# Hammer-blow wire rope cutter, 38 mm

**Who needs it**
- Riggers, crane crews, boatyards and drillers who cut steel wire rope where there is no power.
- One person works it with a sledgehammer that is already on site.

**What it must do**
- Part steel wire rope up to 38 mm nominal, with no strand left. New rope may measure 5% over.
- Take the rope from the side, anywhere along its length. Threading an end through is not acceptable.
- Cover the rope for at least 40 mm to each side of the cut, against flying wire.
- Need no more than 40 N of lift by hand between cuts.
- Let the crew change worn cutting parts with a hammer and punches.

**Loads and surroundings**
- Sledge of 4 to 6 kg, dozens of blows a cut. Design for a peak of 100 kN a blow. Some blows will miss.
- Outdoors in rain, salt and mud. Chips and water must get out while the tool is bolted down.

**Size and fit**
- Mass: 15 kg at most. It must hang from a hook or lanyard.
- Stowed, it fits a locker space 220 x 220 mm and 250 mm high.
- It stands on concrete, or bolts to plates that customers already have: three M16 bolts on a 164 mm circle, 120 degrees apart, one in front.

**Business**
- 1,500 a year.
- Factory cost: 180 euros at most.
- The maker is a small hand-tool works. There is no money for forging dies, and one fitter assembles the tool with hand tools.

# The design

Heights are above the floor. The rope runs left to right and the user stands in front.

## What the brief fixes

- A 38 mm rope at 5% over measures 39.9 mm. That sets the opening, the lift and the room under the cover.
- Each blow puts 100 kN straight down. The shortest path to the floor is the best one.
- The locker height of 250 mm limits how long the striking part and its guide can be.

## Design decisions

**1. An open-fronted frame that only guides.** A closed portal would be stiffer, but the rope would have to be threaded through it. The floor takes the blow, so the upper frame carries no cutting force and one side can stay open. A C-shaped body holds a vertical plunger in a neck above a solid boss.

**2. A blade between two dies.**
- A chisel on a flat anvil ends each cut with its edge on hard steel.
- A blade shearing past one die is loaded off centre. From mid-blade to the middle of the die's working width is 8.2 mm, so the neck would take 100 kN x 8.2 mm = 820 N·m.
- Two dies, one on each side, balance that moment. They also carry the rope on both sides of the cut.

**3. A die opening of 41.5 mm.** The seats have a 20.75 mm radius, centred at 48 mm. Under the shut guard the height is 40.75 mm, which leaves 0.85 mm over the largest rope.

**4. A blade guided before it bites.** The blade is 4.5 mm thick and 48 mm wide, and its edge stands 48 mm below the plunger. Held only at the top, it would buckle at π² x 205,000 x 365 / (4 x 48²) = 80 kN, less than one blow. So its edge is an 11 mm high arch between two horns. When the edge meets a 38 mm rope, the horns are already 15.75 mm down between the die legs, with 0.15 mm of play on each face. The arch also centres the rope. The edge is ground to 70 degrees with a 0.4 mm land, because a keen edge chips.

**5. The blow goes into the back of the blade, not its pin.** The blade sits 23 mm deep in a slot in the plunger. Its hole is 9 mm on an 8 mm pin, so the slot floor takes the load: 100 kN / (48 x 3.5 mm) = 595 MPa. Tempered to 40 HRC, 42CrMo4 yields above 1,000 MPa; a trial piece must show that hardness at the slot floor. The slot roots have a 0.5 mm radius so that no crack starts there, and the back of the blade is chamfered to clear them.

**6. A stroke of 102 mm.** At the bottom, the plunger lands on the die tips at 70 mm and the edge is 5.25 mm past the seats. At the top, the blade hangs 0.5 mm low on its loose pin, and its horns are 42.5 mm above the tips. On its catch the plunger hangs 1.1 mm lower, which leaves the rope 41 mm to pass between horns and hinge. A stroke of 100 mm would leave 39.3 mm there, too little for the largest rope.

**7. Two pins guide, stop and hang the plunger.** A 6 mm pin through the neck rides in a groove and keeps the blade in line. Its play lets the horns wander about 0.2 mm, so the die mouths have 2 mm round shoulders that lead the blade in. The end of the blade pin blocks the groove and meets the guide pin at the top of the stroke. There the groove has a side branch as a catch: lifted and turned 15 degrees, the plunger hangs on the guide pin. Held by hand alone, it could slip and drop the blade on fingers laying in the rope. The branch slopes, so that the plunger's own weight keeps it turned, and it adds no drag to the lift. The turned blade bars the guard, so the guard is opened before the plunger is turned, and shut after it is turned back.

**8. Weight returns the plunger.** Plunger, blade and pin weigh about 2.8 kg, or 27 N. That holds the blade on the rope between blows, and a return spring would only add parts.

**9. A short neck.** The bore is 54.2 mm for a 54 mm plunger. It guides over 58.6 mm during every blow, but over only 22.5 mm at full lift. Guiding one full diameter at full lift would raise neck and crown by 31.5 mm, to 256.5 mm stowed, which is over the locker height.

**10. One iron casting.** A steel blank 195 mm across and 196 mm tall weighs 46 kg, for a 13 kg tool. A welded frame needs jigging and stress relief 1,500 times a year. Sand-cast ductile iron suits the cost aim and stands missed blows better than grey iron. A lip round the foot of the neck shields the middle of the hinge. A rear rib stiffens the frame and has a 30 mm eye for the hook.

**11. A base sized by its bolts.** A 30 mm washer on the 164 mm circle reaches 97 mm from the centre, so the flange is 195 mm across.

**12. A way out for chips.** A 12 x 54 mm slot under the dies opens to the underside. A 12 x 12 mm outlet runs from it to the rear rim, so the tool can be raked out while bolted down.

**13. A hinged sheet guard.** It is 1.5 mm thick and lies on the boss, 0.5 mm below the plunger's lowest position. A T-shaped slot clears the blade and the front die tips. The rear edge lies 20 mm behind the plunger axis, over the whole of the largest rope, and swings past the rear die tips with 0.7 mm to spare. An edge at 13 mm would leave the rear 6 mm of a 38 mm rope open from above. The lip reaches 47.5 mm from the plunger axis and the rivets stand about 49 mm out, so a drill chuck on a vertical axis would hit the lip. The fixed leaf therefore sits on a seat that falls 5 degrees. The leaning axes let a drill and a punch pass.

## How each piece is made

- **Body:** sand cast on its side with one core, parted on its plane of symmetry with 1.5 degrees of draft along the rope. Machined, then painted with the fits masked.
- **Dies:** O1 tool steel, milled, hardened and ground, then painted with the fits masked. One shape serves both sides, which saves a second set of programs and spares.
- **Blade:** O1 plate, cut, drilled, hardened and ground.
- **Plunger:** 42CrMo4 bar, turned, milled, hardened, ground and blackened.
- **Guard and hinge leaf:** S355MC sheet, laser cut, curled and zinc plated. The curls have an inside radius of one sheet thickness.
- **Hinge pin:** soft C10C wire, so that its ends can be upset.
- **Bought:** grooved pin ISO 8740 8 x 45, spring pin ISO 8752 6 x 20, two drive pins ISO 8746 3 x 8.

## Order of assembly

1. Put the dies face to face and drive them into the pocket. The pair is 0.02 to 0.08 mm oversize along the rope, so no screw is needed.
2. Fit the blade into the plunger and drive its pin until it seats.
3. Lower the plunger through the neck, groove toward the pin hole, and drive the guide pin 1 mm under flush.
4. Join guard and leaf with the hinge pin and stake its ends.
5. Centre the guard on the blade, with its rear edge clear of the die tips, and drive the two rivets.
6. Check that the plunger falls freely and hangs when turned, make a test cut and oil the bare steel.

## Check against the brief

| Target | Verdict |
|---|---|
| 38 mm rope, 5% over | Met at nominal sizes: 40.75 mm at the tightest place, under the guard, only 0.85 mm over the largest rope; to be tested over the tolerances, with the plunger hanging on its catch |
| No strand left | Edge passes the seats by 5.25 mm; cutting to be tested |
| Rope from the side | Met at nominal sizes: open front, and 41 mm under the hanging blade for a 39.9 mm rope |
| Cover 40 mm each side | Missed at the T-slot, whose gaps are open to flying wire; elsewhere the whole width of the rope is covered from above to 43 mm each side |
| Lift 40 N | Weight is 27 N, and the catch adds no drag; friction to be tested |
| Parts changed with hammer and punches | To be tested; driving the dies out needs an estimated 18 kN, and first a spanner if the tool is bolted down |
| 100 kN blows | Worked stresses are below yield if the plunger reaches 40 HRC; life and missed blows to be tested |
| Chips and water | Outlet provided; to be tested in mud, and the unpainted plunger and bore in salt |
| 15 kg, hook | Met: 13 kg, 30 mm eye |
| Locker | Met: 195 mm across, 225 mm high |
| Three M16 bolts | Met: 18 mm holes on the 164 mm circle, one in front; steadiness on bare concrete to be tested |
| One fitter, hand tools | Pins and rivets are driven by hand; driving in the dies has to be tried |
| 180 euros | Not costed; the casting, the single die shape, O1 and the driven pins serve it |

Weak spots, which all stay open:

- The plunger lands on only 136 mm² of die tip, 735 MPa at 100 kN. The last blows must be light, and burrs dressed, unless trials at 100 kN show that the tips last; otherwise they need a wider landing.
- O1 is less tough than a shock-resisting grade such as S7. That is the first change if edges chip.
- At full lift the plunger can tip about 0.5 degrees and may bind if dry. If it does, the neck must grow within the 25 mm left in the locker.
- While the guard is swung, only the hand holds the plunger up. If that slips, the blade falls into the guard's slot, but the plunger can slam the guard on fingers at its rim. A second catch must hold the plunger unturned.
- A full blow on the hanging plunger would break the guide pin and drop the blade. The plunger must be turned back and lowered onto the rope before anyone strikes. How to bar such a blow has still to be worked out.
- The gaps in the T-slot need a flexible curtain against flying wire, let down from the lip once the guard is shut, because a screen on the guard would foul the plunger or the rope. Its material, its hold on the round lip and a way to keep it up while the guard swings have to be worked out, and trial cuts must show that it stops the wire.
- The bolt seats stay as cast, with a slight slope; trials must show that the bolts stay tight.
- The dies can be driven out only with the tool unbolted, which takes a spanner too. The buyer must be asked whether that will do.

The model that follows still lacks the curtain, the second catch and a bar to blows on the hanging plunger. I won't release it until it has all three.

design.py (build123d, millimetres) builds the pieces and their assembly, and ends with product, the parts list, where each made piece names the folder of its shop programs. Its other words: bodies: what moves as one, the first standing still; joins: how the copies of a body hold; joints: a tree, each at 0 in the pose drawn; holds_by: the pair that keeps a setting, or hand, or load; stops: copies that meet at the end of a range; order: each copy with the way it comes from, and how far; show: about six seconds of the product at work; set: formed after fitting; yearly: how many are made in a year; spec: the ratings, loads, sizes and flows of such a product; tolerances: datums, sizes and fits that matter, by piece.

FILE: design.py
"""Hammer-blow cutter for wire rope to 38 mm. The rope lies along X, the throat opens toward -Y."""
from functools import cache
from math import radians, sqrt, tan

from build123d import *


ROPE_D, BLOW = 38, 100000  # largest rope, and the peak force of a sledge in newtons
DRAFT = 1.5  # the casting parts on its plane of symmetry and draws along the rope

# Flange and boss
BASE_D, RIM_H, RIM_R = 195, 18, 2
FLARE_CORNER, FLARE_R = (58, 23), 28  # where the slopes of flange and boss would meet, and the hollow between them
BOSS_D, BOSS_H = 107, 68
BOLT_D, BOLT_CIRCLE, BOLTS = 18, 164, 3  # clearance for M16
FLAT_Y, FLAT_Z, FLAT_R, FLAT_LEAN, FLAT_FALL = -61, 19.6, 3, 6, 2  # flat for the front bolt, which falls toward the rim
NOTCH_W, NOTCH_Z, NOTCH_R = 34, 18.7, 2  # flats for the rear bolts, with room for washer and socket

# Rope groove, whose front wall opens toward both ends
GROOVE_R, GROOVE_FLARE, EDGE_R = 21, 6, 3
ROPE_Z = 48

# Back wall, whose round edges bend forward at the knee and run on round the neck as the lip
KNEE_Z, BEAD_Y, BEAD_R, FOOT_BLEND = 113.5, 25.5, 7, 10
WALL = [(KNEE_Z, 40.5, 44), (100, 41.5, 46), (70, 46.5, 55), (40, 52, 64), (15, 57, 72)]  # height, half width, back
RECESS_D, RECESS_Z = 70, BOSS_H  # cored room for plunger and dies
RECESS_TOP = 128.5

# Neck
NECK_D, NECK_H, NECK_BREAK, LIP_BLEND = 83, 196, 1, 5
BORE_D = 54.2
DISH_D, DISH_H = 61, 1  # the mouth is a shallow dish, so that the bore still guides the lifted plunger
NECK_Z = KNEE_Z + GROOVE_R

# Rear rib, with an eye for a gloved finger, a hook or a carrying loop
RIB_W, RIB_TOP, RIB_BACK, RIB_BEND, RIB_LEAN, RIB_CORNER, RIB_R = 28, 188, 92, 95, 5, 20, 6
RIB_ROOT, RIB_BLEND = 30, 4
WEB_T, WEB_W, WEB_TOP, WEB_FOOT, WEB_LEAN = 10, 30, (61, 156), (68, 100), 10
EYE_D, EYE_FLARE = 30, 2

# Dies, and the chip slot under them
DIE_R, DIE_T, DIE_TOP = 31, 14, 70
DIE_ROUND, DIE_MOUTH, DIE_BREAK = 3, 2, 0.3
SEAT_R = (ROPE_D + 3.5) / 2  # room for new rope, up to 5% over size, with a soft band round the cut
DIE_PRESS, DIE_LEAD = 0.025, 0.5  # oversize at each wall of the pocket, which a hammer and drift overcome, and its lead-in
POCKET_TOL, DIE_TOL = 0.02, 0.005  # plus or minus, on the pocket's length along the rope and on each die's thickness, so that every pair is tight
BLADE_PLAY, EDGE_PLAY, CHANNEL_R = 0.15, 0.6, 0.5  # channel between the dies
MOUTH_DEPTH = DIE_MOUTH + 2 * CHANNEL_R
DIE_LEG = (DIE_R + SEAT_R) / 2  # middle of a leg, where the fit is gauged
CHIP_L, CHIP_W, OUTLET_H = 54, 12, 12  # the slot runs on under the base to the rear rim

PLUNGER_D, PLUNGER_L, PLUNGER_Z = 54, 155, 130
CROWN_H, CROWN_D, CROWN_R = 17, 50, 5
KEYWAY_W, KEYWAY_DEPTH, KEYWAY_END, KEYWAY_CUTTER = 6.5, 8.5, 119, 40  # the floor stays 2 mm clear of the guide pin
SLOT_DEPTH, SLOT_PLAY, PLUNGER_CHAMFER = 23, 0.1, 0.5
SLOT_R = 0.5  # the roots of the slot are round, so that quench and blows start no crack there
GUIDE_D, GUIDE_L, GUIDE_WALL, GUIDE_SLIT, GUIDE_Z = 6, 20, 1.2, 0.6, 186  # ISO 8752 spring pin, as squeezed in its hole
PIN_D, PIN_L, PIN_CHAMFER, PIN_Z = 8, 45, 0.8, 7  # ISO 8740 solid grooved pin, whose end blocks the groove as the upper stop
PIN_SUNK, PUNCH_D = 1, 5  # both pins lie under flush; the blade pin seats on a shoulder, and a punch reaches it from behind
HANG_LOW = PIN_Z + (PIN_D + GUIDE_D) / 2  # where the guide pin stands in the fully lifted plunger
HANG = [(1, HANG_LOW), (7, HANG_LOW + 1.2)]  # side branch of the guide groove, which slopes so that weight keeps the plunger turned

# Blade
BLADE_W, BLADE_H, BLADE_T = 48, 82, 4.5
BLADE_HOLE, BLADE_HOLE_Y = PIN_D + 1, BLADE_H - SLOT_DEPTH + PIN_Z  # loose on the pin, so that the floor of the slot takes the blow
ARCH_R, ARCH_H = 26, 11
BEVEL, LAND = 35, 0.4  # as blunt as a cold chisel, because a keen edge chips
HORN_H, HORN_TAPER = 10, 2
BLADE_Z = PLUNGER_Z + SLOT_DEPTH - BLADE_H

# Guard and hinge
SHEET_T, GUARD_D, GUARD_BACK, GUARD_CORNER, CORNER_R = 1.5, 106, 20, 8, 1  # the back covers the largest rope, just short of the rear die tips
GUARD_SLOT, WINDOW_W, WINDOW_Y, WINDOW_R = 7, 31, (-33, -17.5), 4
HINGE_Y, KNUCKLE, KNUCKLE_GAP, RELIEF, RELIEF_R = -39.5, 16.4, 0.4, 3.1, 0.8
WIRE_D, CURL_R, CURL = 2.7, SHEET_T, 290
HEAD_D, HEAD_H = 4, 1  # staked ends of the hinge pin
RIVET_D, RIVET_L, RIVET_HEAD, RIVET_AT = 3, 8, (5.2, 1.95), (11, -48.5)  # ISO 8746 grooved pin with a round head
RIVET_HOLE, RIVET_DEPTH = 3.4, 9  # in the leaf and in the boss
LEAF_LEAN = 5  # the seat of the fixed leaf falls toward the front, so that drill chuck and rivet punch pass the lip
HINGE_Z = BOSS_H + SHEET_T + CURL_R
LEAF_SEAT = Plane(Location((0, HINGE_Y, HINGE_Z), (LEAF_LEAN, 0, 0)) * Pos(0, -HINGE_Y, BOSS_H - HINGE_Z))
HINGE_L = 2 * sqrt((GUARD_D / 2) ** 2 - HINGE_Y**2)  # the end knuckles are cut square
MIDDLE_END, OUTER_START = (KNUCKLE - KNUCKLE_GAP) / 2, (3 * KNUCKLE + KNUCKLE_GAP) / 2
GUARD_KNUCKLES = [(-HINGE_L / 2, -OUTER_START), (-MIDDLE_END, MIDDLE_END), (OUTER_START, HINGE_L / 2)]
LEAF_KNUCKLES = [(a[1] + KNUCKLE_GAP, b[0] - KNUCKLE_GAP) for a, b in zip(GUARD_KNUCKLES, GUARD_KNUCKLES[1:])]
RIVETS = [(side * RIVET_AT[0], RIVET_AT[1]) for side in (-1, 1)]
BOLT_AT = [tuple(place.position)[:2] for place in PolarLocations(BOLT_CIRCLE / 2, BOLTS, start_angle=-90)]

# Travel
LIFT = GUIDE_Z - GUIDE_D / 2 - (PLUNGER_Z + PIN_Z + PIN_D / 2)
DROP = PLUNGER_Z - DIE_TOP
FIRST_BITE = BLADE_Z + ARCH_H - (ROPE_Z - SEAT_R + ROPE_D)  # where the edge meets the largest rope
GUARD_SWING = 195.2 + LEAF_LEAN  # folded back, it lies on the rim of the fixed leaf

UPRIGHT, REARWARD = (Align.CENTER, Align.CENTER, Align.MIN), (Align.CENTER, Align.MIN)


def slope(angle):
    return tan(radians(angle))


def near(shapes, *point):
    return shapes.sort_by_distance(point)[0]


def wall_section(z, half, back):
    """Level section of the back wall: a flat front, round edges and an arched back."""
    with BuildSketch() as section:
        with BuildLine():
            front = Line((-half, BEAD_Y - BEAD_R), (half, BEAD_Y - BEAD_R))
            turn = 180 - 2 * Vector(half, back - BEAD_Y - BEAD_R).get_angle(Vector(1, 0))
            bead = JernArc(front @ 1, (1, 0), BEAD_R, turn)
            TangentArc(bead @ 1, (-(bead @ 1).X, (bead @ 1).Y), tangent=bead % 1)
            mirror(bead, Plane.YZ)
        make_face()
    return Pos(Z=z) * section.face()


@cache
def throat():
    """The rope groove and the throat above it, drafted both ways from the parting."""
    with BuildPart() as room:
        for x in (0, BASE_D / 2):
            back, front = GROOVE_R + x * slope(DRAFT), -GROOVE_R - x * slope(GROOVE_FLARE)
            centre_z = ROPE_Z + x * slope(DRAFT)
            with BuildSketch(Plane.YZ.offset(x)):
                with BuildLine():
                    RadiusArc((0, KNEE_Z + back), (back, KNEE_Z), back)
                    Line((back, KNEE_Z), (back, centre_z))
                    ThreePointArc((back, centre_z), ((back + front) / 2, centre_z - (back - front) / 2), (front, centre_z))
                    Polyline((front, centre_z), (front, DIE_TOP + 5), (-BASE_D, DIE_TOP + 5), (-BASE_D, KNEE_Z + back), (0, KNEE_Z + back))
                make_face()
        loft(ruled=True)
        mirror(about=Plane.YZ)
    return room.part


def bolt_flats():
    """What is let into the flare at the bolt holes: a straight step in front, a notch on each side behind."""
    high = BOSS_H / 2
    with BuildPart() as flats:
        for x in (0, BASE_D / 2):
            y, z = FLAT_Y + x * slope(DRAFT), FLAT_Z - x * slope(DRAFT)
            with BuildSketch(Plane.YZ.offset(x)) as step:
                Polygon((-BASE_D, z - (BASE_D + y) * slope(FLAT_FALL)), (y, z), (y + high * slope(FLAT_LEAN), z + high), (-BASE_D, z + high), align=None)
                fillet(near(step.vertices(), y, z, 0), FLAT_R)
        loft(ruled=True)
        with BuildSketch(Pos(*BOLT_AT[1], NOTCH_Z) * Rot(Y=DRAFT)):
            SlotCenterPoint((NOTCH_W / 2, 0), (0, 0), NOTCH_W)
        extrude(amount=high, taper=-FLAT_LEAN)
        fillet(near(flats.faces(), *BOLT_AT[1], NOTCH_Z).edges(), NOTCH_R)
        mirror(about=Plane.YZ)
    return flats.part


def rib():
    """The rear rib before its sides are sunk."""
    corner = (RIB_BACK - RIB_LEAN, RIB_TOP - RIB_LEAN)
    with BuildPart() as handle:
        with BuildSketch(Plane.YZ) as outline:
            Polygon((RIB_ROOT, RIM_H / 2), (RIB_BACK, RIM_H / 2), (RIB_BACK, RIB_BEND), corner, (RIB_ROOT, RIB_TOP), align=None)
            fillet(near(outline.vertices(), *corner, 0), RIB_CORNER)
            fillet(near(outline.vertices(), RIB_BACK, RIB_BEND, 0), BASE_D)
        extrude(amount=RIB_W / 2, taper=DRAFT)
        fillet(handle.faces().sort_by(Axis.X)[-1].edges().filter_by(lambda e: e.center().Y > RECESS_D / 2 and e.center().Z > RIM_H), RIB_R)
        mirror(about=Plane.YZ)
    return handle.part


def finger_room():
    """What is sunk into each side of the rib, and the round-edged eye through the web that is left."""
    r, flared = EYE_D / 2, EYE_D / 2 + EYE_FLARE
    with BuildPart() as room:
        with BuildSketch(Plane.YZ.offset(WEB_T / 2)):
            SlotCenterPoint((Vector(WEB_TOP) + Vector(WEB_FOOT)) / 2, WEB_TOP, WEB_W)
        extrude(amount=RIB_W / 2, taper=-WEB_LEAN)
        fillet(room.faces().sort_by(Axis.X)[0].edges(), FLAT_R)
        with BuildSketch(Pos(0, *WEB_TOP)):
            with BuildLine():
                edge = TangentArc((0, r), (WEB_T / 2 + 1, flared), tangent=(1, slope(2 * DRAFT)))
                Polyline(edge @ 1, (RIB_W, flared + RIB_W / 2 * slope(WEB_LEAN)), (RIB_W, 0), (0, 0), (0, r))
            make_face()
        revolve(axis=Axis((0, *WEB_TOP), (1, 0, 0)))
        mirror(about=Plane.YZ)
    return room.part


@cache
def casting():
    """The body as the pattern shapes it, without the core and the machining stock."""
    knee = Axis((0, 0, KNEE_Z), (1, 0, 0))
    with BuildPart() as cast:
        with BuildSketch(Plane.YZ) as profile:
            Polygon((0, 0), (BASE_D / 2, 0), (BASE_D / 2, RIM_H), FLARE_CORNER, (BOSS_D / 2, BOSS_H), (0, BOSS_H), align=None)
            fillet(near(profile.vertices(), *FLARE_CORNER, 0), FLARE_R)
            fillet(near(profile.vertices(), BASE_D / 2, RIM_H, 0), RIM_R)
        revolve(axis=Axis.Z)
        # back wall, knee and lip have one section
        loft([wall_section(*row) for row in WALL])
        fillet(cast.edges(Select.NEW).filter_by_position(Axis.Z, 1, BOSS_H - 1), FOOT_BLEND)
        revolve(wall_section(*WALL[0]), knee, 90)
        revolve(wall_section(*WALL[0]).rotate(knee, 90).split(Plane.YZ), -Axis.Z, 180)
        with Locations((0, 0, KNEE_Z + 5)):  # neck
            Cylinder(NECK_D / 2, NECK_H - KNEE_Z - 5, rotation=(0, 0, 90), align=UPRIGHT)
        fillet(cast.edges(Select.NEW).filter_by(lambda e: e.bounding_box().max.Z > KNEE_Z + BEAD_Y), LIP_BLEND)
        add(throat(), mode=Mode.SUBTRACT)
        fillet(cast.edges(Select.NEW).filter_by(lambda e: abs(e.center().Z - BOSS_H) > 0.1), EDGE_R)
        add(bolt_flats(), mode=Mode.SUBTRACT)
        add(rib())
        fillet(cast.edges(Select.NEW), RIB_BLEND)
        add(finger_room(), mode=Mode.SUBTRACT)
    return cast.part


def hollow(bore, top):
    """The bore, which widens under the neck into the recess of the back wall."""
    with BuildPart() as room:
        with BuildSketch(Plane.YZ) as profile:
            Polygon((0, RECESS_Z), (0, top), (-bore / 2, top), (-bore / 2, RECESS_TOP + (RECESS_D - bore) / 2), (-RECESS_D / 2, RECESS_TOP), (-RECESS_D / 2, RECESS_Z), align=None)
            fillet(near(profile.vertices(), -RECESS_D / 2, RECESS_Z, 0), FLAT_R)
        revolve(axis=Axis.Z)
    return room.part


def make_body():
    with BuildPart() as body:
        add(casting())
        add(hollow(BORE_D, NECK_H), mode=Mode.SUBTRACT)
        with Locations((0, 0, NECK_H - DISH_H)):
            Cone(DISH_D / 2 - DISH_H, DISH_D / 2, DISH_H, align=UPRIGHT, mode=Mode.SUBTRACT)
        chamfer(body.faces().sort_by(Axis.Z)[-1].outer_wire().edges(), NECK_BREAK)
        with BuildSketch(Plane.YZ):  # die pocket
            SlotCenterPoint((0, (ROPE_Z + RECESS_Z + 5) / 2), (0, ROPE_Z), 2 * DIE_R)
        extrude(amount=DIE_T, both=True, mode=Mode.SUBTRACT)
        with BuildSketch():  # chips fall through here, and a punch reaches the dies
            SlotOverall(CHIP_L, CHIP_W, rotation=90)
        extrude(amount=ROPE_Z, mode=Mode.SUBTRACT)
        with BuildSketch():  # outlet, through which chips are raked and water drains while the tool stays bolted down
            Rectangle(CHIP_W, BASE_D, align=REARWARD)
        extrude(amount=OUTLET_H, mode=Mode.SUBTRACT)
        with BuildSketch(), Locations(*BOLT_AT):
            Circle(BOLT_D / 2)
        extrude(amount=2 * RIM_H, mode=Mode.SUBTRACT)
        with BuildSketch(Plane.YZ), Locations((0, GUIDE_Z)):
            Circle(GUIDE_D / 2)
        extrude(amount=-NECK_D, mode=Mode.SUBTRACT)
        with BuildSketch(LEAF_SEAT), Locations((0, -BOSS_D / 2)):  # seat of the fixed leaf
            Rectangle(BOSS_D, BOSS_D / 2)
        extrude(amount=2 * SHEET_T, mode=Mode.SUBTRACT)
        with BuildSketch(LEAF_SEAT), Locations(*RIVETS):
            Circle(RIVET_D / 2)
        extrude(amount=-RIVET_DEPTH, mode=Mode.SUBTRACT)
    return body.part


def make_plunger():
    r = PLUNGER_D / 2
    with BuildPart() as plunger:
        with BuildSketch(Plane.XZ) as profile:
            Polygon((0, 0), (r, 0), (r, PLUNGER_L - CROWN_H), (CROWN_D / 2, PLUNGER_L), (0, PLUNGER_L), align=None)
            fillet(near(profile.vertices(), CROWN_D / 2, PLUNGER_L, 0), CROWN_R)
            chamfer(near(profile.vertices(), r, 0, 0), PLUNGER_CHAMFER)
        revolve(axis=Axis.Z)
        with BuildSketch(Plane.XZ):  # guide groove, which runs out with the curve of its cutter
            x = -r + KEYWAY_DEPTH - KEYWAY_CUTTER / 2
            SlotCenterPoint((x, 0), (x, KEYWAY_END), KEYWAY_CUTTER)
        extrude(amount=KEYWAY_W / 2, both=True, mode=Mode.SUBTRACT)
        with BuildSketch(Plane.YZ.offset(-r)):  # catch: lifted and turned, the plunger hangs here on the guide pin
            SlotCenterPoint((Vector(HANG[0]) + Vector(HANG[1])) / 2, HANG[1], KEYWAY_W)
        extrude(amount=KEYWAY_DEPTH, mode=Mode.SUBTRACT)
        with BuildSketch(Plane.XZ):  # slot for the blade
            RectangleRounded(BLADE_T + 2 * SLOT_PLAY, 2 * SLOT_DEPTH, SLOT_R)
        extrude(amount=r, both=True, mode=Mode.SUBTRACT)
        with Locations(Plane((-r, 0, PIN_Z), z_dir=(-1, 0, 0))):
            CounterBoreHole(PUNCH_D / 2, PIN_D / 2, PIN_SUNK + PIN_L)
    return plunger.part


def blade_blank():
    """Outline of the blade, with the tips of its horns on y = 0."""
    w = BLADE_W / 2
    with BuildSketch() as blank:
        Polygon((HORN_TAPER - w, 0), (w - HORN_TAPER, 0), (w, HORN_H), (w, BLADE_H), (-w, BLADE_H), (-w, HORN_H), align=None)
        with Locations((0, ARCH_H - ARCH_R)):
            Circle(ARCH_R, mode=Mode.SUBTRACT)
    return blank.face()


def make_blade():
    with BuildPart() as blade:
        extrude(blade_blank(), BLADE_T / 2, both=True)
        chamfer(blade.edges().filter_by(Axis.X).group_by(Axis.Y)[-1], SLOT_R)  # the back clears the roots of the slot
        with Locations((0, BLADE_HOLE_Y)):
            Hole(BLADE_HOLE / 2)
        for side in (1, -1):  # the arch is bevelled from both faces, down to a narrow land
            with Locations(Plane((0, ARCH_H - ARCH_R, side * LAND / 2), x_dir=(0, -1, 0), z_dir=(0, 0, side))):
                Cone(ARCH_R, ARCH_R + BLADE_T / slope(BEVEL), BLADE_T, align=UPRIGHT, mode=Mode.SUBTRACT)
    return blade.part


def make_die():
    """One of a pair that stand face to face on z = 0; the axis of the rope is Z."""
    tip, thick, wall = DIE_TOP - ROPE_Z, DIE_T + DIE_PRESS, BLADE_T / 2 + BLADE_PLAY
    with BuildPart() as die:
        with BuildSketch() as blank:
            SlotCenterPoint((0, tip), (0, 0), 2 * DIE_R + 2 * DIE_PRESS)
            split(bisect_by=Plane.XZ.offset(-tip))
        extrude(amount=thick)
        chamfer(die.faces().sort_by(Axis.Z)[-1].edges(), DIE_LEAD)
        with BuildSketch(Plane.XZ):  # half of the blade's channel
            RectangleRounded(BLADE_W + 2 * EDGE_PLAY, 2 * wall, CHANNEL_R)
        extrude(amount=2 * DIE_R, both=True, mode=Mode.SUBTRACT)
        with BuildSketch(Plane.YZ), Locations((tip, 0)):  # the mouth runs across both tips, and its round shoulder leads the blade in
            RectangleRounded(2 * MOUTH_DEPTH, 2 * wall, CHANNEL_R)
        extrude(amount=2 * DIE_R, both=True, mode=Mode.SUBTRACT)
        fillet(near(die.edges(), 0, tip, wall), DIE_MOUTH)
        with BuildSketch() as outline:
            add(blank.sketch)
            SlotCenterPoint((0, tip), (0, 0), 2 * SEAT_R, mode=Mode.SUBTRACT)
            for x, r in ((SEAT_R, DIE_BREAK), (DIE_R, DIE_ROUND)):
                fillet([near(outline.vertices(), side * x, tip, 0) for side in (-1, 1)], r)
        extrude(amount=thick, mode=Mode.INTERSECT)
    return die.part


def guard_plate():
    """The flat of the guard, up to where its knuckles begin."""
    with BuildSketch() as plate:
        Circle(GUARD_D / 2)
        with Locations((0, HINGE_Y)):
            Rectangle(2 * GUARD_D, GUARD_BACK - HINGE_Y, align=REARWARD, mode=Mode.INTERSECT)
        fillet(plate.vertices().group_by(Axis.Y)[-1], GUARD_CORNER)
        with Locations(*[(sum(span) / 2, HINGE_Y) for span in LEAF_KNUCKLES]):
            RectangleRounded(KNUCKLE + KNUCKLE_GAP, 2 * RELIEF, RELIEF_R, mode=Mode.SUBTRACT)
        with Locations((0, WINDOW_Y[0])):  # T-slot: the wide part passes the die tips, the narrow part the blade
            RectangleRounded(WINDOW_W, WINDOW_Y[1] - WINDOW_Y[0], WINDOW_R, align=REARWARD, mode=Mode.SUBTRACT)
            Rectangle(GUARD_SLOT, GUARD_D, align=REARWARD, mode=Mode.SUBTRACT)
        fillet(plate.vertices().filter_by(lambda v: abs(v.X) < GUARD_SLOT and v.Y > WINDOW_Y[0] + 1), CORNER_R)
    return plate.face()


def leaf_plate():
    """The flat of the fixed leaf, up to where its knuckles begin."""
    with BuildSketch() as plate:
        Circle(GUARD_D / 2)
        split(bisect_by=Plane.XZ.offset(RELIEF - HINGE_Y))
        fillet(plate.vertices(), RELIEF_R)
        with Locations(*[(sum(span) / 2, HINGE_Y - RELIEF) for span in LEAF_KNUCKLES]):
            Rectangle(KNUCKLE - KNUCKLE_GAP, RELIEF, align=REARWARD)
        with Locations(*RIVETS):
            Circle(RIVET_HOLE / 2, mode=Mode.SUBTRACT)
    return plate.face()


def hinged(plate, knuckles, way):
    """A plate whose tabs are curled up round the hinge pin."""
    with BuildPart() as leaf:
        extrude(plate, SHEET_T, dir=(0, 0, 1))
        for start, end in knuckles:
            with BuildSketch(Plane.XZ.offset(-HINGE_Y)), Locations((start, 0)):
                Rectangle(end - start, SHEET_T, align=Align.MIN)
            revolve(axis=Axis((0, HINGE_Y, SHEET_T + CURL_R), (way, 0, 0)), revolution_arc=CURL)
    return leaf.part


def make_guard():
    return hinged(guard_plate(), GUARD_KNUCKLES, -1)


def make_hinge_leaf():
    return hinged(leaf_plate(), LEAF_KNUCKLES, 1)


def make_hinge_pin():
    with BuildPart() as pin:
        Cylinder(WIRE_D / 2, HINGE_L)
        with Locations((0, 0, (HINGE_L + HEAD_H) / 2), (0, 0, -(HINGE_L + HEAD_H) / 2)):
            Cylinder(HEAD_D / 2, HEAD_H)
    return pin.part


def make_blade_pin():
    with BuildPart() as pin:
        Cylinder(PIN_D / 2, PIN_L, align=UPRIGHT)
        chamfer(pin.edges().filter_by(GeomType.CIRCLE), PIN_CHAMFER)
    return pin.part

def make_guide_pin():
    """A slotted tube with a taper at each end; the slit faces sideways."""
    with BuildPart() as pin:
        Cylinder(GUIDE_D / 2, GUIDE_L, align=UPRIGHT)
        for end in (0, -1):
            face = pin.faces().sort_by(Axis.Z)[end]
            chamfer(face.edges(), GUIDE_WALL / 4, GUIDE_WALL, reference=face)
        Hole(GUIDE_D / 2 - GUIDE_WALL)
        Box(GUIDE_D, GUIDE_SLIT, GUIDE_L, align=(Align.MIN, Align.CENTER, Align.MIN), mode=Mode.SUBTRACT)
    return pin.part


def make_rivet():
    head_r, head_h = RIVET_HEAD[0] / 2, RIVET_HEAD[1]
    with BuildPart() as rivet:
        with BuildSketch(Plane.XZ):
            with BuildLine():
                Polyline((0, head_h), (0, -RIVET_L), (RIVET_D / 2, -RIVET_L), (RIVET_D / 2, 0), (head_r, 0))
                TangentArc((0, head_h), (head_r, 0), tangent=(1, 0))
            make_face()
        revolve(axis=Axis.Z)
    return rivet.part

if __name__ == "__main__":
    along_rope = Plane.YZ.location
    die, rivet = make_die(), make_rivet()
    assembly = Compound(children=[
        Location((0, 0, 0)) * make_body(),  # Body-1
        *[Location((0, 0, ROPE_Z), (0, 0, turn)) * along_rope * die for turn in (0, 180)],  # Die
        Location((0, 0, PLUNGER_Z)) * make_plunger(),  # Plunger-1
        Location((0, 0, BLADE_Z)) * along_rope * make_blade(),  # Blade-1
        Location((PIN_SUNK - PLUNGER_D / 2, 0, PLUNGER_Z + PIN_Z)) * along_rope * make_blade_pin(),  # Blade pin-1
        Location((PIN_SUNK - NECK_D / 2, 0, GUIDE_Z)) * along_rope * make_guide_pin(),  # Guide pin-1
        Location(LEAF_SEAT) * make_hinge_leaf(),  # Hinge leaf-1
        Location((0, 0, BOSS_H)) * make_guard(),  # Guard-1
        Location((0, HINGE_Y, HINGE_Z)) * along_rope * make_hinge_pin(),  # Hinge pin-1
        *[Location(LEAF_SEAT) * Location((x, y, SHEET_T)) * rivet for x, y in RIVETS],  # Rivet
    ])

product = {
    "name": "Hammer-blow wire rope cutter, 38 mm",
    "yearly": 1500,
    "pieces": {
        "Body": {"folder": "body", "material": "ductile iron", "finish": "#a82216 paint"},
        "Die": {"folder": "die", "material": "tool steel O1", "finish": "#a82216 paint"},
        "Plunger": {"folder": "plunger", "material": "alloy steel 42CrMo4", "finish": "blackened steel"},
        "Blade": {"folder": "blade", "material": "tool steel O1", "finish": "#66615d steel"},  # the grade of the dies
        "Guard": {"folder": "guard", "material": "structural steel S355", "finish": "zinc steel"},  # the cold-forming grade S355MC, which bears the curl
        "Hinge leaf": {"folder": "hinge_leaf", "material": "structural steel S355", "finish": "zinc steel"},  # the sheet of the guard
        "Hinge pin": {"folder": "hinge_pin", "material": "cold-heading steel C10C", "finish": "zinc steel", "set": True},
        "Blade pin": {"bought": f"grooved pin ISO 8740 {PIN_D} x {PIN_L}, hardened", "material": "alloy steel", "finish": "blackened steel", "grams": 18},
        "Guide pin": {"bought": f"slotted spring pin ISO 8752 {GUIDE_D} x {GUIDE_L}", "material": "spring steel", "finish": "blackened steel", "grams": 2.8},
        "Rivet": {"bought": f"round-head grooved drive pin ISO 8746 {RIVET_D} x {RIVET_L}", "material": "steel", "finish": "zinc steel", "grams": 0.6},
    },
    "bodies": {"frame": ["Body-1"], "plunger": ["Plunger-1", "Blade-1", "Blade pin-1"], "guard": ["Guard-1", "Hinge pin-1"]},
    "joins": [
        ["Die-1", "Body-1", "press"], ["Die-2", "Body-1", "press"],  # the pocket grips the two as one pair, at their backs and outer sides
        ["Blade pin-1", "Plunger-1", "press"], ["Guide pin-1", "Body-1", "press"],
        ["Rivet-1", "Body-1", "press"], ["Rivet-2", "Body-1", "press"],
        ["Hinge pin-1", "Guard-1", "stake"],  # its heads keep it in, but it is free to turn in all five knuckles
    ],
    "joints": [
        {"name": "stroke", "type": "slide", "on": "frame", "moves": "plunger", "at": [0, 0, NECK_H], "axis": [0, 0, 1], "range": [-DROP, LIFT], "holds_by": "posed"},  # lifted and turned, it hangs on the guide pin; let go anywhere else, it falls on the rope or the dies
        {"name": "guard", "type": "hinge", "on": "frame", "moves": "guard", "at": [0, HINGE_Y, HINGE_Z], "axis": [1, 0, 0], "range": [0, GUARD_SWING], "holds_by": "hand"},
    ],
    "stops": [
        {"joint": "stroke", "at": LIFT, "between": ["Blade pin-1", "Guide pin-1"]},
        {"joint": "stroke", "at": -DROP, "between": ["Plunger-1", "Die-1"]},
        {"joint": "guard", "at": 0, "between": ["Guard-1", "Body-1"]},
        {"joint": "guard", "at": GUARD_SWING, "between": ["Guard-1", "Hinge leaf-1"]},
    ],
    "tolerances": {  # the press fit of the dies: from wall to wall of the pocket, and from mating face to back
        "Body": {"datums": [[BOSS_D / 2, 0, 0], [DIE_T, -DIE_LEG, ROPE_Z]], "features": [{"at": [-DIE_T, -DIE_LEG, ROPE_Z], "place": POCKET_TOL}]},
        "Die": {"datums": [[DIE_LEG, 0, 0]], "features": [{"at": [DIE_LEG, 0, DIE_T + DIE_PRESS], "place": DIE_TOL}]},
    },
    "order": [
        {"put": ["Body-1"]},
        {"group": "dies", "steps": [{"put": ["Die-1"]}, {"put": ["Die-2"], "from": [-1, 0, 0], "travel": 20}]},
        {"put": ["@dies"], "path": [[0, 0, RECESS_Z + DIE_R - ROPE_Z + 1], [0, -BASE_D / 2, 0]]},
        {"group": "ram", "steps": [
            {"put": ["Plunger-1"]},
            {"put": ["Blade-1"], "from": [0, 0, -1], "travel": SLOT_DEPTH + 5},
            {"put": ["Blade pin-1"], "from": [-1, 0, 0], "travel": PIN_L + 5}]},
        {"put": ["@ram"], "from": [0, 0, 1], "travel": NECK_H - BOSS_H + 5},
        {"put": ["Guide pin-1"], "from": [-1, 0, 0], "travel": GUIDE_L + 5},
        {"group": "hinge", "steps": [
            {"put": ["Hinge leaf-1"]},
            {"put": ["Guard-1"], "from": [0, 1, 0], "travel": 15},
            {"put": ["Hinge pin-1"], "from": [-1, 0, 0], "travel": HINGE_L + 15}]},
        {"put": ["@hinge"], "path": [[0, 0, DIE_TOP - BOSS_H + 1], [0, -BASE_D / 2, 0]]},
        {"put": ["Rivet-1", "Rivet-2"], "from": list(LEAF_SEAT.z_dir), "travel": NECK_H - BOSS_H},
    ],
    "show": [
        {"move": {"stroke": LIFT}, "seconds": 0.7},
        {"move": {"guard": 150}, "seconds": 1},
        {"move": {"guard": 0}, "seconds": 1},
        {"move": {"stroke": -FIRST_BITE}, "seconds": 0.8},
        *[move for blow in (1, 2, 3) for move in (
            {"move": {"stroke": -FIRST_BITE - (DROP - FIRST_BITE) * blow / 3}, "seconds": 0.15},
            {"move": {"stroke": 2 - FIRST_BITE - (DROP - FIRST_BITE) * blow / 3}, "seconds": 0.45})],
        {"move": {"stroke": 0}, "seconds": 0.8},
    ],
    "spec": {
        "size": [BASE_D, BASE_D, PLUNGER_Z + PLUNGER_L], "grams": 13000, "mates": [["Body-1", f"PCD {BOLT_CIRCLE}"]],
        "loads": [{"on": "Plunger-1", "newtons": BLOW, "way": [0, 0, -1], "at": [0, 0, PLUNGER_Z + PLUNGER_L]},
                  *[{"on": die, "newtons": BLOW / 2, "way": [0, 0, -1], "at": [side * DIE_T / 2, 0, ROPE_Z - SEAT_R]} for die, side in (("Die-1", 1), ("Die-2", -1))]],
    },
}
